Hello,

We supply drive components to builders of small robot arms and indexing tables. They keep asking for a complete powered joint: motor, gearing, angle sensing and drive electronics in one round unit that bolts between two links. Please design one. We expect to sell 2,000 a year.

It runs on 24 V DC and may draw 48 W continuously. It must give 8 N m at 40 rpm without pause, which holds 4.1 kg on a 200 mm link, and 24 N m for one second. The link also tilts it, with 40 N along the axis at 200 mm from the centre. Rotation is endless. Play at the output may be 15 arcminutes. At power-up the unit must know its output angle within the turn before it moves.

Each joint carries the next, so keep it under 400 g, and within 62 mm across and 65 mm long over everything that stands out.

The fixed link has six M3 screws on a 48 mm circle. The driven link has six M3 screws on a 27 mm circle, three 4 mm pin holes on a 24 mm circle, each midway between two screws, and an 18 mm centring spigot. Power and CAN come on one XT30(2+2) plug, and set-up on a small three-wire serial plug. Both must enter from the side, because the rear may face a wall.

The machine's stop cuts the 24 V. The electronics must survive a link that then drives the joint. Use is indoors and dry, up to 40 °C, and no grease may get out.

We can pay about 320 euros a unit. Yours is a machining and gear-cutting shop that doesn't grind teeth, and we can put 30,000 euros into tooling altogether.

Regards

The designer's answer:

## What the joint has to carry

- Rated: 8 N m at 40 rpm is 8 × 4.19 = 33.5 W. The 48 W supply leaves 14.5 W for all losses.
- Peak: 24 N m for one second. This sizes teeth, pins and winding.
- Tilt: 40 N × 0.2 m = 8 N m, which must not reach the teeth.

The 48 mm screw circle sets the outside. At 55 mm, 2 mm of metal remains outside the M3 threads, half of it the housing's rim behind the first 2.5 mm.

## Getting 24 N m out of 400 g

| Choice | Options | Result |
|---|---|---|
| Reduction | one planetary stage, 14 and 100 teeth, 8.1:1 | the motor needs 24 / 8.1 = 3.0 N m; even at 62 mm across, its iron, copper and magnets grow from about 70 to 260 g, and the unit passes 400 g |
| | strain-wave set | least play, but a costly bought set; 15 arcminutes doesn't need it |
| | **two planetary stages of 6:1** | the motor needs 24 / 36 = 0.67 N m before losses |
| Motor | rotor inside | with teeth of the same depth, a 62 mm body has its air gap at about 41 mm, against 47 mm with the rotor outside: (41 / 47)² = three quarters of the torque |
| | **rotor outside** | air gap at 40 mm |
| Output support | crossed-roller bearing | takes tilt alone, but at a high price |
| | **two thin ball bearings** | stock parts, preloaded against each other |
| Output angle | sensor shaft through the centre | long bores through hardened shafts, and two magnets that want the same place |
| | **second magnet on a gear beside the rotor shaft** | two small gears |

From front to rear come the output bearing, output stage, second bearing, first stage, motor, encoder gears and board.

## One ring gear for both stages

Sun, planet and ring have 20, 40 and 100 teeth of module 0.4, so each stage gives 1 + 100/20 = 6. Both stages run in one long ring gear, broached in a single stroke.

At peak, each output planet's axle carries 24 / (3 × 0.012) = 667 N, and each mesh 333 N. With 8 mm faces that is 333 / (8 × 0.4) = 104 MPa. Times about 4.3 for the shape of a 20-tooth sun, the root sees 450 MPa. Suns and planets are therefore case-hardened. The case is only 0.08 mm deep, so the teeth keep a tough core. The first stage carries a sixth of the torque on half the face, 4 mm, so its roots see a third of the stress, 150 MPa.

The customer's three 4 mm pins lie on a 24 mm circle, which is also the planets' circle. The same pins pass through the flange and carry the output planets. I size them as if the flange alone held them: 667 N × 4.56 mm / 6.28 mm³ = 480 MPa, and steel of 60 HRC bears about 2,000. The cage's holes, 0.03 mm larger, limit how far the free ends move.

The ring gear's reaction is 24 − 0.67 = 23.3 N m. Three spring pins pass it to the front ring, with 23.3 / (3 × 0.02425) = 320 N each. The housing carries only the motor's own torque.

Backlash is 0.02 mm a mesh in the output stage: 0.02 / 12 rad = 5.7 arcminutes. The first stage has 0.06 mm, which is 17 arcminutes at its carrier and 2.9 at the output. Bearing play brings the total to an estimated 12. Whether unground teeth keep to that isn't shown: their errors after hardening have to be added in.

## Keeping the tilt off the teeth

A 35 × 44 × 5 bearing holds the flange. A 30 × 37 × 4 bearing holds the cage, 13.7 mm behind it. Its seat is splined and bonded into the ring gear while it is drawn rearward with 20 N. The pair then stands back to back, with an estimated 27 mm between load centres: 8 / 0.027 = 300 N on each.

The front bearing's seat leaves only 0.5 mm to the M3 threads of the fixed link. That is the price of a 44 mm bearing inside a 48 mm screw circle. Whether the seat stays round as the screws are tightened has to be worked out before release.

## A motor on 48 W

The stator is 40 mm across, with 24 slots and 23 laminations of 0.35 mm. The rotor has 28 magnets and a 0.3 mm air gap. Thirty turns a tooth give an estimated 80 rpm/V and 2.1 ohms between leads. At 24 V the output then turns at 80 × 24 / 36 = 53 rpm unloaded.

That winding gives 60 / (2π × 80) × 0.866 = 0.103 N m per ampere. With 90 % assumed for the gears, rated torque takes 0.222 / 0.9 / 0.103 = 2.4 A. Copper loss is 1.5 × 1.05 × 2.4² = 9 W, and the input 37 + 9 = 46 W. At peak the teeth begin to saturate, so the current limit is 8 A for 1.3 s.

The front rotor bearing is pressed on the shaft and slides in the stator's hub. The rear one is bonded in the hub and slides on the shaft. A wave spring of about 21 N between them takes out the play.

## Knowing the angle at power-up

The rotor's 35-tooth pinion drives a 36-tooth gear, and each carries a magnet under its own sensor. The two readings repeat only after 36 rotor turns, which is one output turn. Each rotor turn shifts them by 10°, while 0.1 mm of backlash is 0.8°.

## What each piece is made of

At 2,000 a year the tooling money doesn't go into casting dies. It goes where pieces are many: 46,000 laminations and 12,000 washers.

| Pieces | Material | Process, and what it asks |
|---|---|---|
| Housing, front ring, motor mount, rear cover | aluminium 6061-T6, anodised | turned, drilled, milled; fits turned in one chucking |
| Output flange, planet cage, bearing seat, rotor hub | aluminium 7075-T6 | turned, then milled, reamed or hobbed |
| Ring gear | 42CrMo4, tempered | turned, broached; one tooth form right through |
| Planets, second sun, rotor shaft | 16MnCr5 | turned, hobbed, case-hardened; bores and seats ground |
| First carrier | 42CrMo4 | milled, turned, hexagon broached |
| First axles | 100Cr6 | turned, hardened, ground |
| Laminations; thrust washers | electrical steel; phosphor bronze | stamped |
| Rotor yoke | mild steel S235 | turned from tube, nickel-plated |
| Encoder gears | 7075 and acetal | turned, hobbed; they run dry |
| Grease shield, flange cap; thermal pad | aluminium sheet; silicone | laser-cut; die-cut |
| Driver board | FR4, four layers | etched, populated |

Bearings, pins, screws, magnets, spring, circlip and sockets are bought.

## Leads, sockets and heat

The phase wires and thermistor leads pass a silicone-filled slot and end in a 2 × 4 pin plug. The board's socket mates with it as the board goes down. Each phase uses two ways of 4.1 A, enough for 8 A. The XT30(2+2) and serial sockets open through the side wall. Six MOSFETs face the rear cover through a 1.75 mm pad, squeezed into 1.4 mm.

If a falling link drives the supply up to 28 V, a comparator closes the three low-side MOSFETs and the winding takes the energy.

## Building and opening it

1. The front ring takes output bearing, ring gear and spring pins; then the flange goes in from the front, and planets and cage from behind.
2. The teeth are greased, the first stage is turned into mesh and the centre bearing pressed on from the front. A cap is bonded in ahead of it; shield and housing follow.
3. The finished motor slides in from behind and gets six radial screws.
4. Board and cover go on last. Cover screws and board notches are unevenly spaced, so both fit one way only.

Four screws open the electronics. The gearbox has bonded bearings and is replaced whole.

## Check against the brief

The model that follows still lacks the brake and the longer stator named below, and can't be released without both. Its length and weight leave 7 mm and 51 g for them, which may not be enough.

| Target | Verdict |
|---|---|
| 62 mm across, 65 mm long | across met: 55 mm; length open: 58 mm over the pins, without brake and longer stator |
| 400 g | open: 349 g without brake and longer stator |
| Link patterns, plugs from the side | met: M3 screws on 48 and 27 mm, 4 mm pins on 24 mm midway between screws, 18 mm recess; both sockets open sideways |
| Endless rotation | met by the joint, with no stop or lead across it; open for the arm: cables to a next joint run outside and would wind up, so the buyer must say whether such joints turn endlessly, which would take a slip ring |
| Angle at power-up | to be tested: sensor errors and backlash together must stay under half of the 10° step |
| 8 N m at 40 rpm within 48 W | missed: 46 W with a cold winding; 60 K of warming adds about 2 W and leaves nothing for iron and electronics. Stator stack and magnets must be longer, with fewer turns of thicker wire; how much longer has to be worked out, with iron, board and brake coil counted in |
| 24 N m for 1 s | to be tested: estimate 25 N m at 8 A |
| 15 arcminutes | to be tested: estimate 12 without tooth errors |
| 8 N m of tilt | open: the 300 N add to a preload that passes through bonded joints and rises to an estimated 180 N when the gearbox is 50 K warm; bearings and bonds have to be worked out for both, then tested |
| Survives a driven joint after a stop | to be tested |
| Heat at 40 °C | open: 46 − 33.5 = 12.5 W through 0.0096 m² of side wall at about 10 W/m²K would warm it by 130 K, so the links must take most of it; how much has to be worked out and asked of the buyer |
| Grease stays in, 40 °C | to be tested: sealed output bearing, blind flange threads, inner shield, and a cap bonded into the flange ahead of the centre bearing, which has only metal shields |
| 320 euros, 30,000 euros of tooling | not costed: pieces, hours, dies, broaches and hobs have to be priced before release; served by the shared ring gear, unground teeth, stock bearings and only two stamping dies |

There is no brake, so a loaded link sinks without power and can crush a hand under it. The rotor needs a spring-applied brake that grips when the 24 V is cut, even while a falling link feeds the board through the motor. It must hold well over 8 / 36 = 0.22 N m, as it must also stop a moving link, but slip below 24 × 0.9 / 36 = 0.6 N m to spare the teeth; it adds cost, and its coil draws power. Its place, size and coil have to be worked out together with the longer stator.

Trade-offs that I accept:
- The centre is closed, so the robot's cables run outside.
- The socket windows give no sealing class.
- The rotor isn't balanced; a comb spaces its magnets.

design.py (build123d, millimetres) builds the pieces and their assembly, and ends with product, the parts list, where each made piece names the folder of its shop programs. Its other words: bodies: what moves as one, the first standing still; joins: how the copies of a body hold; joints: a tree, each at 0 in the pose drawn; couples: gears, screws, belts and cables; cables: drawn only; order: each copy with the way it comes from, and how far; show: about six seconds of the product at work; stands: false if it is held, hung or bolted down; mounted: what a wall, door or bench holds; planet: wheels on a carrier; part_of: the larger machine; in_place: wound, tied or threaded where it sits; yearly: how many are made in a year; spec: the ratings, loads, sizes and flows of such a product; drives: what moves each axis; tools: tool points with their payload. Part 1 of 2:

FILE: design.py
"""Robot joint actuator, 55 mm, 24 V: outer-rotor motor, two planetary stages of 6:1, two encoders and the driver in one housing.

Each piece has its axis along z, its origin in its front face and +z toward the rear. Names that end in _AT are depths behind the front ring's face.
"""

import math

from build123d import *


# Outside
BODY_D, BODY_L = 55, 55.5
HOUSING_AT, MOUNT_SEAM_AT, COVER_AT = 2.5, 42.5, 51.5  # the three seams
EDGE, LEAD, BREAK = 0.4, 0.3, 0.15  # chamfers: outer edges, lead-ins, seams
SLIP, GLUE, RETAINED, TIGHT = 0.03, 0.04, 0.02, 0.02  # on diameter: pilots, bonded seats, bearings in retaining compound, press fits
K5, G5 = 0.005, 0.005  # on diameter: a ground seat that is tight in a ball bearing, and one that slides in it
DRILL_POINT = 140

# Threads: major diameter, pitch, clearance hole
M2, M2_5, M3 = (2, 0.4, 2.2), (2.5, 0.45, 2.7), (3, 0.5, 3.4)
MOUTH = 0.4  # a tapped or reamed hole's chamfer is so much wider than the hole
HEADS = {M2: (3.8, 1.2), M2_5: (4.5, 2.5)}  # ISO 7046 countersunk, ISO 4762 cap: diameter, height
HEAD_SUNK, HEAD_SEAT_D = 0.05, 4  # the M2 heads lie in a short bore above their cone
DOWEL_D, DOWEL_WALL, DOWEL_TAPER, DOWEL_SLOT = 2.5, 0.5, 0.5, 0.3  # ISO 8752 spring pin

# Ball bearings: bore, outside, width, outside of the inner ring
OUTPUT_BEARING = (35, 44, 5, 37.6)  # 6707-2RS
CENTRE_BEARING = (5, 8, 2.5, 6.2)  # MR85ZZ
CAGE_BEARING = (30, 37, 4, 32)  # 6706, preloaded back to back with the 6707: the pair is rated for 8 N m of tilt
PLANET_BEARING = (4, 11, 4, 6)  # 694ZZ
ROTOR_BEARING = (6, 13, 5, 8.2)  # 686ZZ
VERNIER_BEARING = (3, 6, 2.5, 3.9)  # MR63ZZ
SEAL_OD, SEAL_LIP_D, SEAL_T, SEAL_SUNK = 41.4, 38.7, 0.6, 0.1

# Gearing: (1 + 100 / 20) squared = 36
MODULE, PRESSURE_ANGLE = 0.4, 20
SUN_TEETH, PLANET_TEETH, RING_TEETH, PLANETS = 20, 40, 100, 3
THINNING, FIRST_THINNING = 0.01, 0.05  # off each tooth, and off the first planets': 0.02 a mesh in the output stage, 0.06 in the first, 12 arcmin at the output with the bearings' play
CASE_DEPTH = 0.2 * MODULE  # of suns and planets: their teeth keep a tough core up to the tip
TOOTH_LEAD, RING_LEAD = 0.3, 0.6  # chamfers on the ends of teeth that slide into mesh
STAGE = 1 + RING_TEETH / SUN_TEETH
PLANET_R = MODULE * (SUN_TEETH + PLANET_TEETH) / 2
OUTPUT_PLANET_W, FIRST_PLANET_W = 8, PLANET_BEARING[2]
CUP_SEAT_D, FIRST_PLANET_BORE = 8 - TIGHT, PLANET_BEARING[1] - TIGHT / 2  # P6 for the HK0408, N6 for the ball bearing
WASHER_ID, WASHER_OD, WASHER_T, END_PLAY = 4.1, 10, 0.3, 0.05

# Front ring
BOLT_R, BOLTS, SCREW_ANGLE = 24, 6, 30  # 6 x M3 on PCD 48 for the fixed link, 6 x M2 between them
RING_OPENING, RING_LIP = 41, 1.2
RING_T, RING_THREAD, RING_PILOT_D, SEAM_GAP = 7, 5, 53, 0.1  # the seams stay open, so that the screws clamp the faces inside
RING_DOWELS, RING_DOWEL_R, RING_DOWEL_ANGLE = 3, 24.25, 15  # tight in front ring and ring gear, they pass the reaction torque without play
RING_DOWEL_L, RING_DOWEL_HOLE, RING_DOWEL_CLEAR_D = 8, 4.5, 2.9
FRONT_SCREW_L = 12
CROSS_ANGLES = (25, 15, 40, 45, 60, 80)

# Ring gear
NOSE_AT = RING_LIP + OUTPUT_BEARING[2]
NOSE_ID, GEAR_FLANGE_D, GEAR_FLANGE_T, SLEEVE_D = 41.8, 52, 1.5, 43.6
SHIELD_AT, SHIELD_T, SHIELD_D, SHIELD_HOLE = 27, 0.5, 41.6, 10.6

# Housing
WEB_AT, WEB_T, SHELL_ID = RING_T + GEAR_FLANGE_T, 4, 52.4
SIDE_SCREW_AT = 39.5
SIDE_SCREW_L = 4

# Output flange
FLANGE_D, FLANGE_PROUD, RECESS_D, RECESS_DEPTH = 37.6, 0.5, 18, 2
FLANGE_BOLT_R = 13.5  # 6 x M3 on PCD 27 for the driven link
PIN_D, PIN_PROUD, PIN_CHAMFER, CENTRE_AT = 4, 2, 0.25, 2.2
OUTPUT_ANGLE = -15
PIN_L, FLANGE_BACK_AT, FLANGE_THREAD, FLANGE_HOLE = 20, 6.7, 5, 7
CAP_D, CAP_T = 10, 0.4  # level with the recess's floor, and 0.3 clear of the centre bearing

# Planet cage
OUTPUT_PLANET_AT = FLANGE_BACK_AT + WASHER_T + END_PLAY
CAGE_FLOOR_AT = OUTPUT_PLANET_AT + OUTPUT_PLANET_W + END_PLAY + WASHER_T
CAGE_BACK_AT = CAGE_FLOOR_AT + CAGE_BEARING[2]
CAGE_D, CAGE_LIP_D, CAGE_BORE, CAGE_HOLE, CAGE_POCKET_D, CAGE_RELIEF = 37.4, 35.4, 16, 13, 18, 0.4
CAGE_SCREW_R, CAGE_SCREW_L, CAGE_THREAD, CAGE_HEAD_D, CAGE_HEAD_SUNK = 11.5, 14, 5.1, 5, 3
SEAT_LIP_D, SEAT_LIP_T = 35.6, 2  # a collet grips this bore and draws the seat rearward to set the preload
POST_ANGLE = 180 / PLANETS

# Second sun and first carrier: they hang in the centre bearing alone and float between the planets
SUN_OVERHANG, SUN_NECK_D, SUN_COLLAR_D, SUN_TAIL_D = 0.1, 5.8, 6.8, 6
HEX_AF, HEX_TIGHT, HEX_AT, HEX_LEAD, HEX_MOUTH_D = 5, 0.04, 17.4, 0.7, 6
CARRIER_AT, CARRIER_T, CARRIER_D, CARRIER_HUB_D, CARRIER_BOSS_H = 19.7, 2.2, 33, 9, 0.3
SCALLOP_R, SCALLOP_D = 17, 21
AXLE_SEAT_D, AXLE_MOUTH_D, AXLE_HEAD_D, AXLE_HEAD_T = 3.5, 3.7, PLANET_BEARING[3], 0.5
CARRIER_BACK_AT = CARRIER_AT + CARRIER_T
FIRST_PLANET_AT = CARRIER_BACK_AT + CARRIER_BOSS_H
AXLE_HEAD_AT = FIRST_PLANET_AT + FIRST_PLANET_W + END_PLAY

# Stator: 24 slots, 30 turns of 0.35 wire on each tooth, eight coils a phase, in star: 80 rpm/V, 2.1 ohms between leads
STATOR_D, STATOR_ROOT_D, STATOR_BORE, STATOR_FLAT = 40, 26, 22, 10.6
SLOTS, TOOTH_W, SHOE_T, SLOT_MOUTH, SLOT_FILLET = 24, 1.8, 0.8, 1.2, 0.2
LAMINATIONS, LAMINATION_T, STACK_BACK_AT = 23, 0.35, 40.1
STACK_L = LAMINATIONS * LAMINATION_T
STACK_AT = STACK_BACK_AT - STACK_L
COIL_FROM, COIL_TO, COIL_GAP, COIL_END, COIL_FILM = 13.2, 18.6, 0.16, 1.4, 0.02
TOOTH_ANGLE, WIRE_D = 180 / SLOTS, 0.4
THERMISTOR_D, THERMISTOR_L, THERMISTOR_R, THERMISTOR_ANGLE = 0.8, 1.8, 16.6, 2 * TOOTH_ANGLE  # between coils of two phases, of which one always carries current

# Rotor
SHAFT_AT, HUB_AT, SHAFT_STUB_AT, SHAFT_END_AT = 22.3, 26.6, 43.9, 46.3
RELIEF_D, RELIEF_W = 5.8, 0.8
HUB_SEAT_D, HUB_TIGHT, HUB_SEAT_FLAT, STUB_D, STUB_FLAT = 6.8, 0.03, 3.1, 4, 1.6
HUB_BOSS_D, HUB_COLLAR_D, HUB_COLLAR_L, HUB_RIM_ID = 10, 8.2, 0.4, 41.4
HUB_WEB_AT, HUB_WEB_T, HUB_RIM_T, HUB_WINDOWS, HUB_WINDOW_D, HUB_WINDOW_R = 27.9, 1.7, 0.5, 6, 11, 14
YOKE_D, YOKE_ID, YOKE_END_AT = 45.6, 43.6, 40.4
YOKE_AT = HUB_WEB_AT + HUB_RIM_T
POLES, AIR_GAP, MAGNET_ARC, MAGNET_L = 28, 0.3, 10.5, 8
COMB_AT, COMB_SLOT_W = STACK_AT + 1.5, 4.04
WAVE_ID, WAVE_OD, WAVE_T, WAVE_H, WAVE_FREE = 9.6, 12.4, 0.2, 1.7, 4.6  # 21 N, and 18 to 22 N over the tolerances of bearings, hub and circlip
WAVE_TURNS, WAVES = 3, 2.5
CLIP_GROOVE_D, CLIP_GROOVE_W, CLIP_T, CLIP_B, CLIP_LUG, CLIP_GAP, CLIP_HOLE = 5.7, 0.8, 0.7, 1.3, 2.7, 1.5, 1.2  # DIN 471, 6 mm

# Motor mount
MOUNT_AT, MOUNT_LIP_D, STACK_SHOULDER_D = 30, 11.7, 23.6
ROTOR_BEARING_AT = 30.8
WAVE_AT = ROTOR_BEARING_AT + ROTOR_BEARING[2]
CLIP_AT = WAVE_AT + WAVE_H + ROTOR_BEARING[2]
RELIEF_AT = WAVE_AT + (WAVE_H - RELIEF_W) / 2
GROOVE_AT = CLIP_AT + CLIP_T - CLIP_GROOVE_W  # the wave washer holds the circlip on the groove's rear wall
SPIGOT_AT, SPIGOT_ID, WALL_AT, WALL_T = 37.3, 46.8, 42, 1.3
BAY_D, BAY_FILLET, COVER_PILOT_D = 51.4, 2.1, 53.2
LUG_ANGLES = (0, 70, 200, 270)  # spread round the sockets, so that board and cover fit one way only
LUG_R, LUG_D, LUG_THREAD, COVER_SCREW_L = 24.4, 4, 4.6, 5
BOSS_ANGLES = (45, 92, 148, 225, 315)  # two of them flank the power socket
BOSS_R, BOSS_D, BOSS_THREAD, BOARD_SCREW_L = 22, 4.6, 4.2, 5
LEAD_SLOT_X, LEAD_SLOT_L, LEAD_SLOT_W = 14.4, 14, 4.2
PLINTH_AT, PLINTH_L, PLINTH_W = 45.9, 16.4, 7.5  # round the slot, it carries the motor plug
PLUG_SEAT_L, PLUG_SEAT_W, PLUG_SEAT_CORNER = 11.4, 5.3, 1
COVER_T = 1.3
LID_AT = BODY_L - COVER_T

# Encoders: 35 and 36 teeth come round together once in a turn of the output
PINION_TEETH, VERNIER_TEETH, VERNIER_ANGLE, VERNIER_THINNING = 35, 36, 270, 0.05
VERNIER_R = MODULE * (PINION_TEETH + VERNIER_TEETH) / 2
ENCODER_GEAR_AT, ENCODER_GEAR_W, PINION_HUB_D = 45.7, 2.2, 7
ISLAND_AT, ISLAND_D, ISLAND_HOLE, VERNIER_COLLAR_D = 45.3, 8, 4.5, 3.8
SENSOR_MAGNET_D, SENSOR_MAGNET_T, SENSOR_POCKET = 6, 2, 1.5  # the magnets stand out of their pockets, toward the chips
SPINDLE_TIGHT, MAGNET_TIGHT = 0.06, 0.1  # on diameter, in the acetal gear: its pocket still grips when it is hot

# Driver board and what stands on it
BOARD_AT, BOARD_T, BOARD_D, BOARD_NOTCH_D, BOARD_PLAY = 50.3, 1.6, 50, 5.6, 0.2
FET_SIZE, FET_H, FET_COLUMNS, FET_ROWS = 3.3, 0.9, (9, 14.8), (-5.6, 0, 5.6)
PAD_T, PAD_L, PAD_W, PAD_CORNER = 1.75, 10, 16, 1  # squeezed by a fifth
POWER_ANGLE, POWER_MOUTH_R, POWER_W, POWER_L, POWER_H = 120, 25.8, 13.6, 10, 5.2  # XT30PW(2+2)-M
POWER_PINS, CAN_PINS = (-3.9, 1.1), ((4.9, 1.6), (4.9, 3.6))
POWER_LEGS = [*[(-8.2, y, 1.9) for y in POWER_PINS], *[(-5.6 - down, y, 0.9) for y, down in CAN_PINS], (-3.4, -5.5, 1), (-3.4, 5.5, 1)]  # holes: from the mouth, across, drill
SETUP_ANGLE, SETUP_MOUTH_R, SETUP_W, SETUP_L, SETUP_H, SETUP_PITCH = 174, 26.5, 7, 4.05, 4.25, 1.25  # JST GH, 3 ways
SETUP_TAB_R, SETUP_TAB_W, SETUP_SCALLOP_AT, SOCKET_ROOM = 27.1, 8.2, 43, 0.3
LAMP_R, LAMP_HOLE_D = 25, 1.5  # the status lamp stands on the tab, under a hole in the cover

# Motor plug and socket: 2 x 4 square pins at 2.54 mm, which mate as the board goes down
MOTOR_PITCH, MOTOR_PIN, MOTOR_SOCKET_H, MOTOR_WAY, MOTOR_WAY_DEPTH = 2.54, 0.64, 3.7, 0.9, 3.4
PLUG_AT, PLUG_BAR, PLUG_POST, PLUG_TAIL = 44.9, 1.5, 2.7, 2.6
PAIRS = ("A", "B", "NTC", "C")  # what pins 1 and 2, 3 and 4, 5 and 6, 7 and 8 carry: a phase takes both, the thermistor one for each lead
PAIR_Y = {name: (k - (len(PAIRS) - 1) / 2) * MOTOR_PITCH for k, name in enumerate(PAIRS)}
PHASE_Y, SENSE_D, LEAD_BEND = {"A": -5.8, "B": -2.5, "C": 5.8}, 0.25, 1.2  # where each phase's wire leaves its first coil
SENSE_Y = PAIR_Y["NTC"] + (MOTOR_PIN + SENSE_D) / 2

FIRST = (Align.CENTER, Align.CENTER, Align.MIN)
LAST = (Align.CENTER, Align.CENTER, Align.MAX)


def polar(radius, angle):
    return radius * math.cos(math.radians(angle)), radius * math.sin(math.radians(angle))


def chamfered(corners):
    """A closed outline of (diameter, z) or (diameter, z, chamfer) corners as (radius, z) points."""
    points = [Vector(c[0] / 2, c[1]) for c in corners]
    out = []
    for k, (point, corner) in enumerate(zip(points, corners)):
        sides = (points[k - 1], points[(k + 1) % len(points)])
        out += [point + (side - point).normalized() * corner[2] for side in sides] if len(corner) > 2 else [point]
    return [(p.X, p.Y) for p in out]


def half_section(corners, front=0):
    """The sketch of a turned piece; front is the depth at which its origin lies."""
    with BuildSketch(Plane.XZ) as section:
        Polygon(*[(r, z - front) for r, z in chamfered(corners)], align=None)
    return section.sketch


def face_at(z, inward):
    """A plane to drill from: inward is +1 from the front, -1 from the rear."""
    return Plane((0, 0, z), x_dir=(1, 0, 0), z_dir=(0, 0, -inward))


def pattern(radius, count, start, z, inward):
    """Places for holes that are drilled from the face at z."""
    return [face_at(z, inward).location * Pos(*polar(radius, -inward * (start + k * 360 / count))) for k in range(count)]


def radial_places(z):
    return [Plane((*polar(BODY_D / 2, a), z), x_dir=(0, 0, 1), z_dir=(*polar(1, a), 0)).location for a in range(SCREW_ANGLE, 360, 360 // BOLTS)]


def drill_depth(thread, depth):
    """How deep the tap drill cuts its full diameter under a blind thread."""
    return depth + 1.6 * thread[1]


def blind_hole(d, depth, core_d=None, core_depth=None):
    """A chamfered blind hole, down from z = 0, that ends in the drill's point; core: the tap drill's part."""
    core_d, core_depth = core_d or d, core_depth or depth
    step = [(d, -depth), (core_d, -depth)] if core_d < d else []
    tip = core_depth + core_d / 2 / math.tan(math.radians(DRILL_POINT / 2))
    with BuildPart(mode=Mode.PRIVATE) as hole:
        revolve(half_section([(0, 0), (d + MOUTH, 0), (d, -MOUTH / 2), *step, (core_d, -core_depth), (0, -tip)]), axis=Axis.Z)
    return hole.part


def tapped_hole(thread, depth):
    return blind_hole(thread[0], depth, thread[0] - thread[1], drill_depth(thread, depth))


def countersink_d(thread):
    """Where the cone under a head would meet the face."""
    return thread[0] + 2 * (HEADS[thread][1] + HEAD_SUNK)


def cone_depth(d):
    """How far under the face an M2 head's cone has that diameter."""
    return (countersink_d(M2) - d) / 2


def screw_seat(depth):
    """The seat and clearance hole of an M2 countersunk screw, down from z = 0."""
    with BuildPart(mode=Mode.PRIVATE) as seat:
        revolve(half_section([(0, 0), (HEAD_SEAT_D, 0), (HEAD_SEAT_D, -cone_depth(HEAD_SEAT_D)), (M2[2], -cone_depth(M2[2])), (M2[2], -depth), (0, -depth)]), axis=Axis.Z)
    return seat.part


def tip_d(teeth):
    return MODULE * (teeth + 2)


def flank(teeth, thinning=THINNING, internal=False):
    """Three (radius, half angle) points on an involute flank, from root to tip; internal: the gaps of a ring gear."""
    pitch = MODULE * teeth / 2
    base = pitch * math.cos(math.radians(PRESSURE_ANGLE))
    low, high = (pitch - MODULE, pitch + 1.25 * MODULE) if internal else (pitch - 1.25 * MODULE, pitch + MODULE)
    involute = lambda r: math.tan(math.acos(base / r)) - math.acos(base / r)
    half = (math.pi * MODULE / 2 + (thinning if internal else -thinning)) / (2 * pitch) + involute(pitch)
    return low, [(r, math.degrees(half - involute(r))) for r in (max(low, base), pitch, high)]


def gear_outline(teeth, thinning=THINNING, internal=False):
    """A spur gear's section, with a tooth on +x."""
    root, points = flank(teeth, thinning, internal)
    (foot, foot_half), _, (tip, tip_half) = points
    step, edges = 360 / teeth, []
    for a in (k * step for k in range(teeth)):
        edges += [Edge.make_three_point_arc(*[polar(r, a + side * half) for r, half in points]) for side in (-1, 1)]
        edges.append(Edge.make_three_point_arc(polar(tip, a - tip_half), polar(tip, a), polar(tip, a + tip_half)))
        edges.append(Edge.make_three_point_arc(polar(root, a + foot_half), polar(root, a + step / 2), polar(root, a + step - foot_half)))
        if foot > root:
            edges += [Edge.make_line(polar(root, a + side * foot_half), polar(foot, a + side * foot_half)) for side in (-1, 1)]
    return Face(Wire(edges))


def tooth_gaps(teeth, z, thinning=THINNING):
    """What the hob takes out of a blank."""
    return Pos(0, 0, z) * (Face(Wire.make_circle(tip_d(teeth) / 2 + MODULE)) - gear_outline(teeth, thinning))


def d_section(d, flat):
    """A round section with a flat on +x."""
    with BuildSketch() as section:
        Circle(d / 2)
        with Locations((flat, 0)):
            Rectangle(d, d, align=(Align.MIN, Align.CENTER), mode=Mode.SUBTRACT)
    return section.sketch


# ---------------------------------------------------------------- housing

def make_front_ring():
    seat, pilot, rim = OUTPUT_BEARING[1] + RETAINED, RING_PILOT_D - SEAM_GAP, HOUSING_AT - SEAM_GAP  # the ring gear alone centres ring and housing
    with BuildPart() as ring:
        revolve(half_section([(RING_OPENING, 0, BREAK), (BODY_D, 0, EDGE), (BODY_D, rim, BREAK), (pilot, rim), (pilot, RING_T, LEAD),
                              (seat, RING_T, LEAD), (seat, RING_LIP), (RING_OPENING, RING_LIP)]), axis=Axis.Z)
        link_hole, screw_hole, dowel_hole = tapped_hole(M3, RING_THREAD), screw_seat(RING_T), blind_hole(DOWEL_D, RING_DOWEL_HOLE)
        with Locations(*pattern(BOLT_R, BOLTS, 0, 0, 1)):
            add(link_hole, mode=Mode.SUBTRACT)
        with Locations(*pattern(BOLT_R, BOLTS, SCREW_ANGLE, 0, 1)):
            add(screw_hole, mode=Mode.SUBTRACT)
        with Locations(*pattern(RING_DOWEL_R, RING_DOWELS, RING_DOWEL_ANGLE, RING_T, -1)):
            add(dowel_hole, mode=Mode.SUBTRACT)
    return ring.part


def make_housing():
    web_back, screw_hole = WEB_AT + WEB_T, screw_seat(SIDE_SCREW_L)
    with BuildPart() as housing:
        revolve(half_section([(RING_PILOT_D, HOUSING_AT, LEAD), (BODY_D, HOUSING_AT, BREAK), (BODY_D, MOUNT_SEAM_AT, BREAK), (SHELL_ID, MOUNT_SEAM_AT, LEAD),
                              (SHELL_ID, web_back), (SLEEVE_D, web_back), (SLEEVE_D, WEB_AT, LEAD), (RING_PILOT_D, WEB_AT)], HOUSING_AT), axis=Axis.Z)
        with Locations(*pattern(BOLT_R, BOLTS, SCREW_ANGLE, WEB_AT - HOUSING_AT, 1)):
            CounterSinkHole(M2[0] / 2, (M2[0] + MOUTH) / 2, WEB_T, 90)
        with Locations(*pattern(RING_DOWEL_R, RING_DOWELS, RING_DOWEL_ANGLE, WEB_AT - HOUSING_AT, 1)):
            Hole(RING_DOWEL_CLEAR_D / 2, WEB_T)  # the pins' tapered ends clock the housing
        with Locations(*radial_places(SIDE_SCREW_AT - HOUSING_AT)):
            add(screw_hole, mode=Mode.SUBTRACT)
    return housing.part


def bay_outline(bosses):
    """The room for the electronics, blended round the cover's lugs and, under the board, its bosses."""
    stands = sorted([(a, LUG_R, LUG_D) for a in LUG_ANGLES] + [(a, BOSS_R, BOSS_D) for a in BOSS_ANGLES if bosses])
    wall, track, edges, feet = BAY_D / 2, BAY_D / 2 - BAY_FILLET, [], []
    for angle, radius, d in stands:
        spread = math.degrees(math.acos((track**2 + radius**2 - (d / 2 + BAY_FILLET) ** 2) / (2 * track * radius)))
        middle, touches = Vector(polar(radius, angle)), []
        for a in (angle - spread, angle + spread):
            centre, foot = Vector(polar(track, a)), Vector(polar(wall, a))
            touches.append(middle + (centre - middle).normalized() * d / 2)
            edges.append(Edge.make_three_point_arc(foot, centre + (foot + touches[-1] - centre * 2).normalized() * BAY_FILLET, touches[-1]))
            feet.append(a)
        edges.append(Edge.make_three_point_arc(touches[0], polar(radius - d / 2, angle), touches[1]))
    for start, end in zip(feet[1::2], feet[2::2] + [feet[0] + 360]):
        edges.append(Edge.make_three_point_arc(*[polar(wall, a) for a in (start, (start + end) / 2, end)]))
    return Face(Wire(edges))


def lead_slot(length, wide):
    """The outline of the slot for the motor's leads, or of the plinth round it."""
    with BuildSketch() as slot:
        with Locations((LEAD_SLOT_X, 0)):
            SlotOverall(length, wide, rotation=90)
    return slot.sketch.face()


def windows():
    """The openings in the bay's wall, all open to the rear: angle, width, depth of the sill."""
    return [(POWER_ANGLE, POWER_W + 2 * SOCKET_ROOM, BOARD_AT - POWER_H - SOCKET_ROOM), (SETUP_ANGLE, SETUP_W + 2 * SOCKET_ROOM, BOARD_AT - SETUP_H - SOCKET_ROOM),
            (SETUP_ANGLE, SETUP_TAB_W + 2 * SOCKET_ROOM, BOARD_AT - SOCKET_ROOM)]


def make_motor_mount():
    hub, spigot, seat, floor = STATOR_BORE - GLUE, SHELL_ID - SLIP, ROTOR_BEARING[1] + RETAINED, WALL_AT + WALL_T
    pilot = COVER_PILOT_D - SEAM_GAP  # the cover's countersunk screws centre it
    with BuildPart() as mount:
        revolve(half_section([(seat, MOUNT_AT, LEAD), (hub, MOUNT_AT, LEAD), (hub, STACK_BACK_AT), (STACK_SHOULDER_D, STACK_BACK_AT), (STACK_SHOULDER_D, WALL_AT),
                              (SPIGOT_ID, WALL_AT), (SPIGOT_ID, SPIGOT_AT), (spigot, SPIGOT_AT, LEAD), (spigot, MOUNT_SEAM_AT), (BODY_D, MOUNT_SEAM_AT, BREAK),
                              (BODY_D, COVER_AT, BREAK), (pilot, COVER_AT), (pilot, LID_AT, LEAD), (MOUNT_LIP_D, LID_AT),
                              (MOUNT_LIP_D, CLIP_AT), (seat, CLIP_AT)], MOUNT_AT), axis=Axis.Z)
        with Locations((STATOR_FLAT - GLUE / 2, 0, 0)):  # the flat that clocks the stator
            Box(STATOR_BORE / 4, STATOR_BORE, STACK_BACK_AT - MOUNT_AT, align=(Align.MIN, Align.CENTER, Align.MIN), mode=Mode.SUBTRACT)
        extrude(Pos(0, 0, BOARD_AT - MOUNT_AT) * bay_outline(False), LID_AT - BOARD_AT, dir=(0, 0, 1), mode=Mode.SUBTRACT)
        extrude(Pos(0, 0, floor - MOUNT_AT) * bay_outline(True), BOARD_AT - floor, dir=(0, 0, 1), mode=Mode.SUBTRACT)
        with Locations((*polar(VERNIER_R, VERNIER_ANGLE), ISLAND_AT - MOUNT_AT)):  # seat of the vernier gear's bearing
            Cylinder(ISLAND_D / 2, ISLAND_AT - floor, align=LAST)
            CounterSinkHole((VERNIER_BEARING[1] + RETAINED) / 2, (VERNIER_BEARING[1] + MOUTH) / 2, VERNIER_BEARING[2], 90)
            Cylinder(ISLAND_HOLE / 2, ISLAND_AT - WALL_AT, align=LAST, mode=Mode.SUBTRACT)
        extrude(Pos(0, 0, floor - MOUNT_AT) * lead_slot(PLINTH_L, PLINTH_W), PLINTH_AT - floor, dir=(0, 0, 1))
        extrude(Pos(0, 0, WALL_AT - MOUNT_AT) * lead_slot(LEAD_SLOT_L, LEAD_SLOT_W), PLINTH_AT - WALL_AT, dir=(0, 0, 1), mode=Mode.SUBTRACT)
        with BuildSketch(Plane.XY.offset(PLUG_AT - MOUNT_AT)):  # seat of the motor plug
            with Locations((LEAD_SLOT_X, 0)):
                RectangleRounded(PLUG_SEAT_W, PLUG_SEAT_L, PLUG_SEAT_CORNER)
        extrude(amount=PLINTH_AT - PLUG_AT, mode=Mode.SUBTRACT)
        for angle, wide, sill in windows():
            with Locations(Rot(0, 0, angle) * Pos(BOSS_R, 0, sill - MOUNT_AT)):
                Box(BODY_D, wide, BODY_L, align=(Align.MIN, Align.CENTER, Align.MIN), mode=Mode.SUBTRACT)
        with Locations(Rot(0, 0, SETUP_ANGLE) * Pos(SETUP_MOUTH_R, 0, SETUP_SCALLOP_AT - MOUNT_AT)):  # a scallop, for the finger on the set-up plug's latch
            Box(BODY_D, BODY_D, BODY_L, align=(Align.MIN, Align.CENTER, Align.MIN), mode=Mode.SUBTRACT)
        lug_hole, boss_hole = tapped_hole(M2, LUG_THREAD), tapped_hole(M2, BOSS_THREAD)
        with Locations(*[(*polar(LUG_R, a), LID_AT - MOUNT_AT) for a in LUG_ANGLES]):
            add(lug_hole, mode=Mode.SUBTRACT)
        with Locations(*[(*polar(BOSS_R, a), BOARD_AT - MOUNT_AT) for a in BOSS_ANGLES]):
            add(boss_hole, mode=Mode.SUBTRACT)
        with Locations(*radial_places(SIDE_SCREW_AT - MOUNT_AT)):
            Hole(M2[0] / 2, SIDE_SCREW_L + 1)
    return mount.part


def make_rear_cover():
    front, screw_hole = COVER_AT + SEAM_GAP, screw_seat(COVER_T)
    with BuildPart() as cover:
        revolve(half_section([(COVER_PILOT_D, front, LEAD), (BODY_D, front, BREAK), (BODY_D, BODY_L, EDGE), (0, BODY_L), (0, LID_AT), (COVER_PILOT_D, LID_AT)], front), axis=Axis.Z)
        with Locations(*[(*polar(LUG_R, a), BODY_L - front) for a in LUG_ANGLES]):
            add(screw_hole, mode=Mode.SUBTRACT)
        with Locations(Rot(0, 0, SETUP_ANGLE) * Pos(BOSS_R, 0, BOARD_AT + BOARD_T + SOCKET_ROOM - front)):  # notch over the board's tab
            Box(BODY_D, SETUP_TAB_W + 2 * SOCKET_ROOM, BODY_L, align=(Align.MIN, Align.CENTER, Align.MAX), mode=Mode.SUBTRACT)
        with Locations((*polar(LAMP_R, SETUP_ANGLE), BODY_L - front)):
            Hole(LAMP_HOLE_D / 2, COVER_T)
    return cover.part


# ---------------------------------------------------------------- gearing

def make_ring_gear():  # used as tempered, at 30 HRC: its hollow flanks see 520 MPa at peak torque, of the 700 that they bear
    nose, sleeve, end = OUTPUT_BEARING[1] + RETAINED - SLIP, SLEEVE_D - SLIP, SHIELD_AT + SHIELD_T
    bore = MODULE * (RING_TEETH - 3)  # half a module inside the tips
    with BuildPart() as gear:
        revolve(half_section([(NOSE_ID, NOSE_AT), (nose, NOSE_AT, LEAD), (nose, RING_T), (GEAR_FLANGE_D, RING_T, BREAK), (GEAR_FLANGE_D, WEB_AT, BREAK), (sleeve, WEB_AT),
                              (sleeve, end, LEAD), (NOSE_ID, end), (NOSE_ID, SHIELD_AT), (bore, SHIELD_AT, RING_LEAD + MODULE / 2), (bore, RING_T), (NOSE_ID, RING_T)], NOSE_AT), axis=Axis.Z)
        extrude(gear_outline(RING_TEETH, internal=True), end - NOSE_AT, dir=(0, 0, 1), mode=Mode.SUBTRACT)
        with Locations(*pattern(BOLT_R, BOLTS, SCREW_ANGLE, RING_T - NOSE_AT, 1)):
            Hole(M2[2] / 2, GEAR_FLANGE_T)
        with Locations(*pattern(RING_DOWEL_R, RING_DOWELS, RING_DOWEL_ANGLE, RING_T - NOSE_AT, 1)):
            Hole(DOWEL_D / 2, GEAR_FLANGE_T)
    return gear.part


def make_grease_shield():
    with BuildPart() as shield:
        Cylinder(SHIELD_D / 2, SHIELD_T, align=FIRST)
        Hole(SHIELD_HOLE / 2)
    return shield.part


def make_output_flange():
    front, journal, seat = -FLANGE_PROUD, OUTPUT_BEARING[0] - RETAINED, CENTRE_BEARING[1] + RETAINED
    floor, shoulder, thick = front + RECESS_DEPTH, CENTRE_AT + CENTRE_BEARING[2], FLANGE_BACK_AT - front
    with BuildPart() as flange:
        revolve(half_section([(seat, floor + CAP_T, BREAK), (CAP_D + GLUE, floor + CAP_T), (CAP_D + GLUE, floor), (RECESS_D, floor), (RECESS_D, front, LEAD), (FLANGE_D, front, EDGE), (FLANGE_D, RING_LIP), (journal, RING_LIP),
                              (journal, FLANGE_BACK_AT, LEAD), (FLANGE_HOLE, FLANGE_BACK_AT), (FLANGE_HOLE, shoulder), (seat, shoulder)], front), axis=Axis.Z)
        link_hole, cage_hole = tapped_hole(M3, FLANGE_THREAD), tapped_hole(M2_5, CAGE_THREAD)
        with Locations(*pattern(FLANGE_BOLT_R, BOLTS, 180 / BOLTS, 0, 1)):
            add(link_hole, mode=Mode.SUBTRACT)
        with Locations(*pattern(PLANET_R, PLANETS, 0, thick, -1)):
            CounterSinkHole((PIN_D - TIGHT) / 2, (PIN_D + MOUTH) / 2, thick, 90)
        with Locations(*pattern(CAGE_SCREW_R, PLANETS, POST_ANGLE, thick, -1)):
            add(cage_hole, mode=Mode.SUBTRACT)
    return flange.part


def make_flange_cap():  # it keeps in the grease that passes the centre bearing's metal shields
    with BuildPart() as cap:
        Cylinder(CAP_D / 2, CAP_T, align=FIRST)
    return cap.part


def make_planet_cage():  # the three pins alone locate it; its posts also stand behind the output bearing's inner ring
    journal, shoulder, relief = CAGE_BEARING[0] - RETAINED, CAGE_BEARING[3], CAGE_FLOOR_AT - CAGE_RELIEF
    with BuildPart() as cage:
        revolve(half_section([(CAGE_LIP_D, NOSE_AT), (CAGE_D, NOSE_AT), (CAGE_D, relief, LEAD), (shoulder, relief), (shoulder, CAGE_FLOOR_AT), (journal, CAGE_FLOOR_AT), (journal, CAGE_BACK_AT, LEAD),
                              (CAGE_HOLE, CAGE_BACK_AT), (CAGE_HOLE, CAGE_FLOOR_AT), (CAGE_BORE, CAGE_FLOOR_AT), (CAGE_BORE, FLANGE_BACK_AT), (CAGE_LIP_D, FLANGE_BACK_AT)], NOSE_AT), axis=Axis.Z)
        with PolarLocations(PLANET_R, PLANETS):
            Cylinder(CAGE_POCKET_D / 2, CAGE_FLOOR_AT - NOSE_AT, align=FIRST, mode=Mode.SUBTRACT)
        with Locations(*pattern(PLANET_R, PLANETS, 0, CAGE_FLOOR_AT - NOSE_AT, 1)):
            CounterSinkHole((PIN_D + SLIP) / 2, (PIN_D + MOUTH) / 2, CAGE_BEARING[2], 90)
        with Locations(*pattern(CAGE_SCREW_R, PLANETS, POST_ANGLE, CAGE_BACK_AT - NOSE_AT, -1)):
            CounterBoreHole(M2_5[2] / 2, CAGE_HEAD_D / 2, CAGE_HEAD_SUNK, CAGE_BACK_AT - NOSE_AT)
    return cage.part


def make_cage_bearing_seat():  # a spline in the ring gear's teeth, between the two stages: it centres the cage's rear end on them
    tip, seat, back = tip_d(RING_TEETH), CAGE_BEARING[1] + RETAINED, CAGE_BACK_AT + SEAT_LIP_T
    with BuildPart() as ring:
        revolve(half_section([(seat, CAGE_FLOOR_AT, LEAD), (tip, CAGE_FLOOR_AT, TOOTH_LEAD), (tip, back), (SEAT_LIP_D, back), (SEAT_LIP_D, CAGE_BACK_AT), (seat, CAGE_BACK_AT)], CAGE_FLOOR_AT), axis=Axis.Z)
        extrude(tooth_gaps(RING_TEETH, 0), back - CAGE_FLOOR_AT, dir=(0, 0, 1), mode=Mode.SUBTRACT)
    return ring.part


def planet(width, bore, thinning):
    tip = tip_d(PLANET_TEETH)
    with BuildPart() as gear:
        revolve(half_section([(bore, 0, LEAD), (tip, 0, TOOTH_LEAD), (tip, width, TOOTH_LEAD), (bore, width, LEAD)]), axis=Axis.Z)
        extrude(tooth_gaps(PLANET_TEETH, 0, thinning), width, dir=(0, 0, 1), mode=Mode.SUBTRACT)
    return gear.part


def make_output_planet():
    return planet(OUTPUT_PLANET_W, CUP_SEAT_D, THINNING)


def make_first_planet():
    return planet(FIRST_PLANET_W, FIRST_PLANET_BORE, FIRST_THINNING)


def make_thrust_washer():
    with BuildPart() as washer:
        Cylinder(WASHER_OD / 2, WASHER_T, align=FIRST)
        Hole(WASHER_ID / 2)
    return washer.part


def make_second_sun():
    tip, nose = tip_d(SUN_TEETH), CENTRE_BEARING[0] + K5
    neck, first, last = CENTRE_AT + CENTRE_BEARING[2], OUTPUT_PLANET_AT - SUN_OVERHANG, OUTPUT_PLANET_AT + OUTPUT_PLANET_W + SUN_OVERHANG
    with BuildPart() as sun:
        revolve(half_section([(0, CENTRE_AT), (nose, CENTRE_AT, LEAD), (nose, neck), (SUN_NECK_D, neck), (SUN_NECK_D, first), (tip, first, TOOTH_LEAD), (tip, last), (SUN_COLLAR_D, last),
                              (SUN_COLLAR_D, HEX_AT), (SUN_TAIL_D, HEX_AT), (SUN_TAIL_D, CARRIER_BACK_AT, HEX_LEAD), (0, CARRIER_BACK_AT)], CENTRE_AT), axis=Axis.Z)
        extrude(tooth_gaps(SUN_TEETH, first - CENTRE_AT), last - first, dir=(0, 0, 1), mode=Mode.SUBTRACT)
        with BuildSketch(Plane.XY.offset(HEX_AT - CENTRE_AT)):  # the hexagon that the first carrier drives
            Circle(SUN_TAIL_D)
            RegularPolygon((HEX_AF + HEX_TIGHT) / 2, 6, major_radius=False, mode=Mode.SUBTRACT)
        extrude(amount=CARRIER_BACK_AT - HEX_AT, mode=Mode.SUBTRACT)
    return sun.part


def make_first_carrier():
    with BuildPart() as carrier:
        revolve(half_section([(0, HEX_AT + HEX_MOUTH_D / 2), (HEX_MOUTH_D, HEX_AT), (CARRIER_HUB_D, HEX_AT), (CARRIER_HUB_D, CARRIER_AT), (CARRIER_D, CARRIER_AT), (CARRIER_D, CARRIER_BACK_AT),
                              (0, CARRIER_BACK_AT)], HEX_AT), axis=Axis.Z)
        with BuildSketch():
            RegularPolygon(HEX_AF / 2, 6, major_radius=False)
            with PolarLocations(SCALLOP_R, PLANETS, POST_ANGLE):
                Circle(SCALLOP_D / 2)
        extrude(amount=CARRIER_BACK_AT - HEX_AT, mode=Mode.SUBTRACT)
        with Locations(*pattern(PLANET_R, PLANETS, 0, FIRST_PLANET_AT - HEX_AT, -1)):  # a boss under each bearing's inner ring
            Cylinder(AXLE_HEAD_D / 2, CARRIER_BOSS_H, align=LAST)
            CounterSinkHole(AXLE_SEAT_D / 2, AXLE_MOUTH_D / 2, FIRST_PLANET_AT - CARRIER_AT, 90)
    return carrier.part


def make_first_axle():
    seat, journal, shoulder, end = AXLE_SEAT_D + TIGHT, PLANET_BEARING[0] - G5, FIRST_PLANET_AT, AXLE_HEAD_AT + AXLE_HEAD_T
    with BuildPart() as axle:
        revolve(half_section([(0, CARRIER_AT), (seat, CARRIER_AT, LEAD), (seat, shoulder), (journal, shoulder), (journal, AXLE_HEAD_AT), (AXLE_HEAD_D, AXLE_HEAD_AT),
                              (AXLE_HEAD_D, end, BREAK), (0, end)], CARRIER_AT), axis=Axis.Z)
    return axle.part


# ---------------------------------------------------------------- motor

def slot_outline():
    """One slot between the teeth, about +x, open past the rim."""
    half, shoe, rim = 180 / SLOTS, STATOR_D / 2 - SHOE_T, STATOR_D / 2 + 1
    beside = lambda along: Vector(along, -TOOTH_W / 2).rotate(Axis.Z, half)
    foot, top = beside(STATOR_ROOT_D / 2), beside(shoe - SHOE_T / 2)
    side = [(foot.X, foot.Y), (top.X, top.Y), (shoe, SLOT_MOUTH / 2), (rim, SLOT_MOUTH / 2)]
    return [(x, -y) for x, y in side] + side[::-1]


def make_stator_lamination():
    with BuildSketch() as slot:
        Polygon(*slot_outline(), align=None)
        fillet(slot.vertices(), SLOT_FILLET)
    with BuildPart() as lamination:
        with BuildSketch():
            Circle(STATOR_D / 2)
            with PolarLocations(0, SLOTS):
                add(slot.sketch, mode=Mode.SUBTRACT)
        extrude(amount=LAMINATION_T)
        extrude(d_section(STATOR_BORE, STATOR_FLAT), LAMINATION_T, dir=(0, 0, 1), mode=Mode.SUBTRACT)
    return lamination.part


def make_stator_coil():  # about +x, with its origin in the stack's middle
    # the turns and the 0.1 aramid paper under them are one solid
    with BuildPart() as coil:
        for radius in (COIL_FROM, COIL_TO):
            with BuildSketch(Plane.YZ.offset(radius)):
                RectangleRounded(2 * radius * math.tan(math.pi / SLOTS) - COIL_GAP, STACK_L + 2 * COIL_END, COIL_END)
        loft()
        Box(STATOR_D, TOOTH_W + 2 * COIL_FILM, STACK_L + 2 * COIL_FILM, mode=Mode.SUBTRACT)
    return coil.part


def make_thermistor():  # along +x
    with BuildPart() as bead:
        with BuildSketch(Plane.YZ):
            Circle(THERMISTOR_D / 2)
        extrude(amount=THERMISTOR_L)
        fillet(bead.edges().filter_by(GeomType.CIRCLE), THERMISTOR_D / 4)
    return bead.part


def make_lead_seal():  # poured into the slot in the motor wall, it bonds to the leads and the plug's tails
    with BuildPart() as seal:
        with BuildSketch():
            SlotOverall(LEAD_SLOT_L, LEAD_SLOT_W, rotation=90)
            with Locations(*[(0, y) for y in PHASE_Y.values()]):
                Circle(WIRE_D / 2, mode=Mode.SUBTRACT)
            with Locations((-MOTOR_PITCH / 2, SENSE_Y), (MOTOR_PITCH / 2, SENSE_Y)):
                Rectangle(SENSE_D, SENSE_D, mode=Mode.SUBTRACT)
        extrude(amount=WALL_T)
        with BuildSketch(Plane.XY.offset(PLUG_AT - PLUG_TAIL - WALL_AT)):
            with GridLocations(MOTOR_PITCH, MOTOR_PITCH, 2, len(PAIRS)):
                Rectangle(MOTOR_PIN, MOTOR_PIN)
        extrude(amount=PLUG_TAIL, mode=Mode.SUBTRACT)
    return seal.part


def make_rotor_shaft():  # the first sun is cut on its front end; the front bearing is pressed on, the rear one slides
    tip, seat, journal, slide, stub = tip_d(SUN_TEETH), HUB_SEAT_D + HUB_TIGHT, ROTOR_BEARING[0] + K5, ROTOR_BEARING[0] - G5, STUB_D + TIGHT
    step, relief_end, groove_end = ROTOR_BEARING_AT - HUB_COLLAR_L, RELIEF_AT + RELIEF_W, GROOVE_AT + CLIP_GROOVE_W
    with BuildPart() as shaft:
        revolve(half_section([(0, SHAFT_AT), (tip, SHAFT_AT, TOOTH_LEAD), (tip, HUB_AT), (seat, HUB_AT), (seat, step - EDGE), (journal, step), (journal, RELIEF_AT), (RELIEF_D, RELIEF_AT),
                              (RELIEF_D, relief_end), (slide, relief_end), (slide, GROOVE_AT), (CLIP_GROOVE_D, GROOVE_AT), (CLIP_GROOVE_D, groove_end), (slide, groove_end),
                              (slide, SHAFT_STUB_AT, LEAD), (stub, SHAFT_STUB_AT), (stub, SHAFT_END_AT, LEAD), (0, SHAFT_END_AT)], SHAFT_AT), axis=Axis.Z)
        extrude(tooth_gaps(SUN_TEETH, 0), HUB_AT - SHAFT_AT, dir=(0, 0, 1), mode=Mode.SUBTRACT)
        for flat, start, end in ((HUB_SEAT_FLAT, HUB_AT, step), (STUB_FLAT, SHAFT_STUB_AT, SHAFT_END_AT)):  # flats that drive hub and pinion
            with Locations((flat, 0, start - SHAFT_AT)):
                Box(tip, tip, end - start, align=(Align.MIN, Align.CENTER, Align.MIN), mode=Mode.SUBTRACT)
    return shaft.part


def make_rotor_hub():  # the yoke is bonded on its rim, whose comb spaces the magnets evenly enough to need no balancing
    web_back, collar, spigot = HUB_WEB_AT + HUB_WEB_T, ROTOR_BEARING_AT - HUB_COLLAR_L, YOKE_ID - GLUE
    with BuildPart() as hub:
        revolve(half_section([(0, HUB_AT), (HUB_BOSS_D, HUB_AT, LEAD), (HUB_BOSS_D, HUB_WEB_AT), (YOKE_D, HUB_WEB_AT), (YOKE_D, YOKE_AT), (spigot, YOKE_AT), (spigot, COMB_AT, LEAD),
                              (HUB_RIM_ID, COMB_AT), (HUB_RIM_ID, web_back), (HUB_BOSS_D, web_back), (HUB_BOSS_D, collar), (HUB_COLLAR_D, collar), (HUB_COLLAR_D, ROTOR_BEARING_AT), (0, ROTOR_BEARING_AT)], HUB_AT), axis=Axis.Z)
        extrude(d_section(HUB_SEAT_D, HUB_SEAT_FLAT), ROTOR_BEARING_AT - HUB_AT, dir=(0, 0, 1), mode=Mode.SUBTRACT)
        with PolarLocations(HUB_WINDOW_R, HUB_WINDOWS):
            Hole(HUB_WINDOW_D / 2)
        with BuildSketch(Plane.XY.offset(STACK_AT - HUB_AT)):  # the slots' floors set the magnets level with the stack
            with PolarLocations(YOKE_ID / 2, POLES):
                Rectangle(COMB_SLOT_W, COMB_SLOT_W)
        extrude(amount=COMB_AT - STACK_AT, mode=Mode.SUBTRACT)
    return hub.part


def make_rotor_yoke():
    with BuildPart() as yoke:
        revolve(half_section([(YOKE_ID, YOKE_AT, BREAK), (YOKE_D, YOKE_AT), (YOKE_D, YOKE_END_AT, LEAD), (YOKE_ID, YOKE_END_AT, LEAD)], YOKE_AT), axis=Axis.Z)
    return yoke.part


def make_rotor_magnet():  # an arc about the motor's axis; north and south face inward by turns
    inner, outer = STATOR_D + 2 * AIR_GAP, YOKE_ID - GLUE
    with BuildPart() as magnet:
        revolve(half_section([(inner, 0), (outer, 0), (outer, MAGNET_L), (inner, MAGNET_L)]), axis=Axis.Z, revolution_arc=MAGNET_ARC)
    return magnet.part


# ---------------------------------------------------------------- encoders and driver

def make_encoder_pinion():
    tip, back, pocket = tip_d(PINION_TEETH), ENCODER_GEAR_AT + ENCODER_GEAR_W, SENSOR_MAGNET_D + GLUE
    with BuildPart() as pinion:
        revolve(half_section([(0, SHAFT_STUB_AT), (PINION_HUB_D, SHAFT_STUB_AT, LEAD), (PINION_HUB_D, ENCODER_GEAR_AT), (tip, ENCODER_GEAR_AT), (tip, back), (pocket, back, BREAK),
                              (pocket, back - SENSOR_POCKET), (0, back - SENSOR_POCKET)], SHAFT_STUB_AT), axis=Axis.Z)
        extrude(tooth_gaps(PINION_TEETH, ENCODER_GEAR_AT - SHAFT_STUB_AT, VERNIER_THINNING), ENCODER_GEAR_W, dir=(0, 0, 1), mode=Mode.SUBTRACT)
        extrude(d_section(STUB_D, STUB_FLAT), back - SHAFT_STUB_AT, dir=(0, 0, 1), mode=Mode.SUBTRACT)
    return pinion.part


def make_vernier_gear():  # acetal: it runs dry on the anodised pinion, and sheds nothing that conducts
    tip, spindle, pocket = tip_d(VERNIER_TEETH), VERNIER_BEARING[0] + SPINDLE_TIGHT, SENSOR_MAGNET_D - MAGNET_TIGHT
    front, back = ISLAND_AT - VERNIER_BEARING[2], ENCODER_GEAR_AT + ENCODER_GEAR_W
    with BuildPart() as gear:
        revolve(half_section([(0, front), (spindle, front, LEAD), (spindle, ISLAND_AT), (VERNIER_COLLAR_D, ISLAND_AT), (VERNIER_COLLAR_D, ENCODER_GEAR_AT), (tip, ENCODER_GEAR_AT),
                              (tip, back), (pocket, back, BREAK), (pocket, back - SENSOR_POCKET), (0, back - SENSOR_POCKET)], front), axis=Axis.Z)
        extrude(tooth_gaps(VERNIER_TEETH, ENCODER_GEAR_AT - front, VERNIER_THINNING), ENCODER_GEAR_W, dir=(0, 0, 1), mode=Mode.SUBTRACT)
    return gear.part


def make_encoder_magnet():
    with BuildPart() as magnet:
        Cylinder(SENSOR_MAGNET_D / 2, SENSOR_MAGNET_T, align=FIRST)
        chamfer(magnet.edges().filter_by(GeomType.CIRCLE), BREAK)
    return magnet.part


def make_driver_board():
    with BuildPart() as board:
        with BuildSketch():
            Circle(BOARD_D / 2)
            with Locations(Rot(0, 0, SETUP_ANGLE)):  # the tab that brings the set-up socket out to the skin
                Rectangle(SETUP_TAB_R, SETUP_TAB_W, align=(Align.MIN, Align.CENTER))
            with Locations(*[polar(LUG_R - LUG_D / 2 - BOARD_PLAY + BOARD_NOTCH_D / 2, a) for a in LUG_ANGLES]):  # the lugs guide the board onto the motor plug
                Circle(BOARD_NOTCH_D / 2, mode=Mode.SUBTRACT)
            with Locations(*[polar(BOSS_R, a) for a in BOSS_ANGLES]):
                Circle(M2[2] / 2, mode=Mode.SUBTRACT)
            for along, across, drill in POWER_LEGS:
                with Locations(Rot(0, 0, POWER_ANGLE) * Pos(POWER_MOUTH_R + along, across)):
                    Circle(drill / 2, mode=Mode.SUBTRACT)
        extrude(amount=BOARD_T)
    return board.part


def make_thermal_pad():  # drawn as cut; the cover squeezes it onto the MOSFETs
    with BuildPart() as pad:
        with BuildSketch():
            RectangleRounded(PAD_L, PAD_W, PAD_CORNER)
        extrude(amount=PAD_T)
    return pad.part


def make_mosfet():
    with BuildPart() as case:
        Box(FET_SIZE, FET_SIZE, FET_H, align=FIRST)
    return case.part

def socket_shell(length, wide, high):
    """A side-entry socket that hangs under the board (z = 0), with its mouth at x = 0."""
    with BuildPart(mode=Mode.PRIVATE) as shell:
        Box(length, wide, high, align=(Align.MAX, Align.CENTER, Align.MAX))
    return shell.part


def make_power_socket():  # 24 V and CAN; the cut corners key the plug
    wall, deep, power_d, can_d = 0.6, 7, 2, 0.8
    with BuildPart() as socket:
        add(socket_shell(POWER_L, POWER_W, POWER_H))
        with BuildSketch(Plane.YZ) as mouth:
            with Locations((0, -POWER_H / 2)):
                Rectangle(POWER_W - 2 * wall, POWER_H - 2 * wall)
            chamfer(mouth.vertices().group_by(Axis.X)[0], 2 * wall)
            with Locations(*[(y, -POWER_H / 2) for y in POWER_PINS]):
                Circle(power_d / 2, mode=Mode.SUBTRACT)
            with Locations(*[(y, -down) for y, down in CAN_PINS]):
                Circle(can_d / 2, mode=Mode.SUBTRACT)
        extrude(amount=-deep, mode=Mode.SUBTRACT)
    return socket.part


def make_setup_socket():  # UART
    wall, deep, blade_w, blade_h = 0.7, 3.2, 0.2, 1
    with BuildPart() as socket:
        add(socket_shell(SETUP_L, SETUP_W, SETUP_H))
        with BuildSketch(Plane.YZ):
            with Locations((0, -SETUP_H / 2)):
                Rectangle(SETUP_W - 2 * wall, SETUP_H - 2 * wall)
                with GridLocations(SETUP_PITCH, 0, 3, 1):
                    Rectangle(blade_w, blade_h, mode=Mode.SUBTRACT)
        extrude(amount=-deep, mode=Mode.SUBTRACT)
    return socket.part


def make_motor_socket():  # it hangs under the board (z = 0), with a funnel at each way
    with BuildPart() as socket:
        Box(2 * MOTOR_PITCH, len(PAIRS) * MOTOR_PITCH, MOTOR_SOCKET_H, align=LAST)
        for side, deep, taper in ((MOTOR_WAY, MOTOR_WAY_DEPTH, 0), (MOTOR_WAY + 2 * EDGE, EDGE, 45)):
            with BuildSketch(Plane.XY.offset(-MOTOR_SOCKET_H)):
                with GridLocations(MOTOR_PITCH, MOTOR_PITCH, 2, len(PAIRS)):
                    Rectangle(side, side)
            extrude(amount=deep, taper=taper, mode=Mode.SUBTRACT)
    return socket.part


def make_motor_plug():  # a pin header, bonded in its seat; the winding's ends are soldered to its tails
    with BuildPart() as plug:
        with Locations((0, 0, -PLUG_TAIL)):
            with GridLocations(MOTOR_PITCH, MOTOR_PITCH, 2, len(PAIRS)):
                Box(MOTOR_PIN, MOTOR_PIN, PLUG_TAIL + PLUG_BAR + PLUG_POST, align=FIRST)
        chamfer(plug.edges().group_by(Axis.Z)[-1], BREAK)
        Box(2 * MOTOR_PITCH, len(PAIRS) * MOTOR_PITCH, PLUG_BAR, align=FIRST)
    return plug.part


# ---------------------------------------------------------------- standard parts

def inner_ring(bearing):
    bore, _, wide, shoulder = bearing
    with BuildPart() as ring:
        revolve(half_section([(bore, 0, BREAK), (shoulder, 0), (shoulder, wide), (bore, wide, BREAK)]), axis=Axis.Z)
    return ring.part


def outer_ring(bearing, land=None, sunk=BREAK):
    """The outer ring with balls and shields as one solid."""
    bore, outside, wide, shoulder = bearing
    land, inside = land or outside - (shoulder - bore) * 0.7, shoulder + 0.1
    with BuildPart() as ring:
        revolve(half_section([(inside, sunk), (land, sunk), (land, 0), (outside, 0, BREAK), (outside, wide, BREAK), (land, wide), (land, wide - sunk), (inside, wide - sunk)]), axis=Axis.Z)
    return ring.part


def make_bearing_seal():
    inside = OUTPUT_BEARING[3] + 0.1
    with BuildPart() as seal:
        revolve(half_section([(inside, SEAL_T / 2), (SEAL_LIP_D, SEAL_T / 2), (SEAL_LIP_D, 0), (SEAL_OD, 0), (SEAL_OD, SEAL_T), (inside, SEAL_T)]), axis=Axis.Z)
    return seal.part


# HK0408
NEEDLE_BEARING_BORE = 4  # shaft diameter, inside the needles
NEEDLE_BEARING_OD = 8  # outside diameter, once pressed in
NEEDLE_BEARING_L = 8  # width
NEEDLE_BEARING_NEEDLE = 1.5  # needle diameter
NEEDLE_BEARING_N = 8  # needles
NEEDLE_BEARING_WALL = 0.5  # cup wall


def make_needle_bearing_cup():
    with BuildPart() as cup:
        Cylinder(NEEDLE_BEARING_OD / 2, NEEDLE_BEARING_L)
        fillet(cup.edges().filter_by(GeomType.CIRCLE), 0.8 * NEEDLE_BEARING_WALL)  # drawn and rolled over
        Cylinder(NEEDLE_BEARING_OD / 2 - NEEDLE_BEARING_WALL, NEEDLE_BEARING_L - 2 * NEEDLE_BEARING_WALL, mode=Mode.SUBTRACT)
        Cylinder(NEEDLE_BEARING_BORE / 2 + 0.2 * NEEDLE_BEARING_NEEDLE, NEEDLE_BEARING_L, mode=Mode.SUBTRACT)  # the lips keep the cage in
    return Pos(0, 0, NEEDLE_BEARING_L / 2) * cup.part


def make_needle_bearing_needles():
    middle, room = (NEEDLE_BEARING_BORE + NEEDLE_BEARING_NEEDLE) / 2, NEEDLE_BEARING_L - 2 * NEEDLE_BEARING_WALL
    with BuildPart() as needles:
        Cylinder(middle + 0.25 * NEEDLE_BEARING_NEEDLE, room - 0.2)  # the cage
        Cylinder(middle - 0.2 * NEEDLE_BEARING_NEEDLE, room, mode=Mode.SUBTRACT)
        with PolarLocations(middle, NEEDLE_BEARING_N):
            Cylinder(NEEDLE_BEARING_NEEDLE / 2 - 0.01, room - 0.4 * NEEDLE_BEARING_NEEDLE - 0.6)
    return Pos(0, 0, NEEDLE_BEARING_L / 2) * needles.part


def make_ring_dowel():  # its slot lies in the line of the load
    with BuildPart() as pin:
        Cylinder(DOWEL_D / 2, RING_DOWEL_L, align=FIRST)
        chamfer(pin.edges().filter_by(GeomType.CIRCLE), DOWEL_TAPER, DOWEL_WALL / 2)
        Cylinder(DOWEL_D / 2 - DOWEL_WALL, RING_DOWEL_L, align=FIRST, mode=Mode.SUBTRACT)
        Box(DOWEL_SLOT, DOWEL_D, RING_DOWEL_L, align=(Align.CENTER, Align.MIN, Align.MIN), mode=Mode.SUBTRACT)
    return pin.part


def dowel(d, length):
    with BuildPart() as pin:
        Cylinder(d / 2, length, align=FIRST)
        chamfer(pin.edges().filter_by(GeomType.CIRCLE), PIN_CHAMFER)
    return pin.part


def make_wave_washer():  # one flat wire, coiled crest to crest
    half_waves, steps = round(2 * WAVES), 6  # in a turn; points in a half wave
    rise = WAVE_H / (half_waves * (WAVE_TURNS - 1) + 2)
    levels = [min(max(rise * (n + 1) - WAVE_T - 0.01 if n % 2 else rise * (n + 1 - half_waves), 0), WAVE_H - WAVE_T) for n in range(half_waves * WAVE_TURNS + 1)]
    heights = [a + (b - a) * (1 - math.cos(math.pi * k / steps)) / 2 for a, b in zip(levels, levels[1:]) for k in range(steps)] + levels[-1:]
    rim = lambda d: Edge.make_spline([(*polar(d / 2, k * 360 / (half_waves * steps)), z) for k, z in enumerate(heights)], parameters=list(range(len(heights))))
    with BuildPart() as washer:
        extrude(Face.make_surface_from_curves(rim(WAVE_ID), rim(WAVE_OD)), WAVE_T, dir=(0, 0, 1))
    return washer.part


def make_circlip():
    inner, lug_w = CLIP_GROOVE_D / 2, 2 * CLIP_HOLE
    across = (CLIP_GAP + lug_w) / 2
    down = math.sqrt((inner + CLIP_LUG - CLIP_HOLE) ** 2 - across**2)
    with BuildPart() as clip:
        with BuildSketch():
            with Locations((0, 0.2 * CLIP_B)):
                Circle(inner + 0.8 * CLIP_B)
            with Locations((-across, -0.6 * inner), (across, -0.6 * inner)):
                Rectangle(lug_w, inner + CLIP_LUG, align=(Align.CENTER, Align.MAX))
            Circle(inner + CLIP_LUG, mode=Mode.INTERSECT)
            Circle(inner, mode=Mode.SUBTRACT)
            Rectangle(CLIP_GAP, inner + 2 * CLIP_LUG, align=(Align.CENTER, Align.MAX), mode=Mode.SUBTRACT)
            with Locations((-across, -down), (across, -down)):
                Circle(CLIP_HOLE / 2, mode=Mode.SUBTRACT)
        extrude(amount=CLIP_T)
    return clip.part
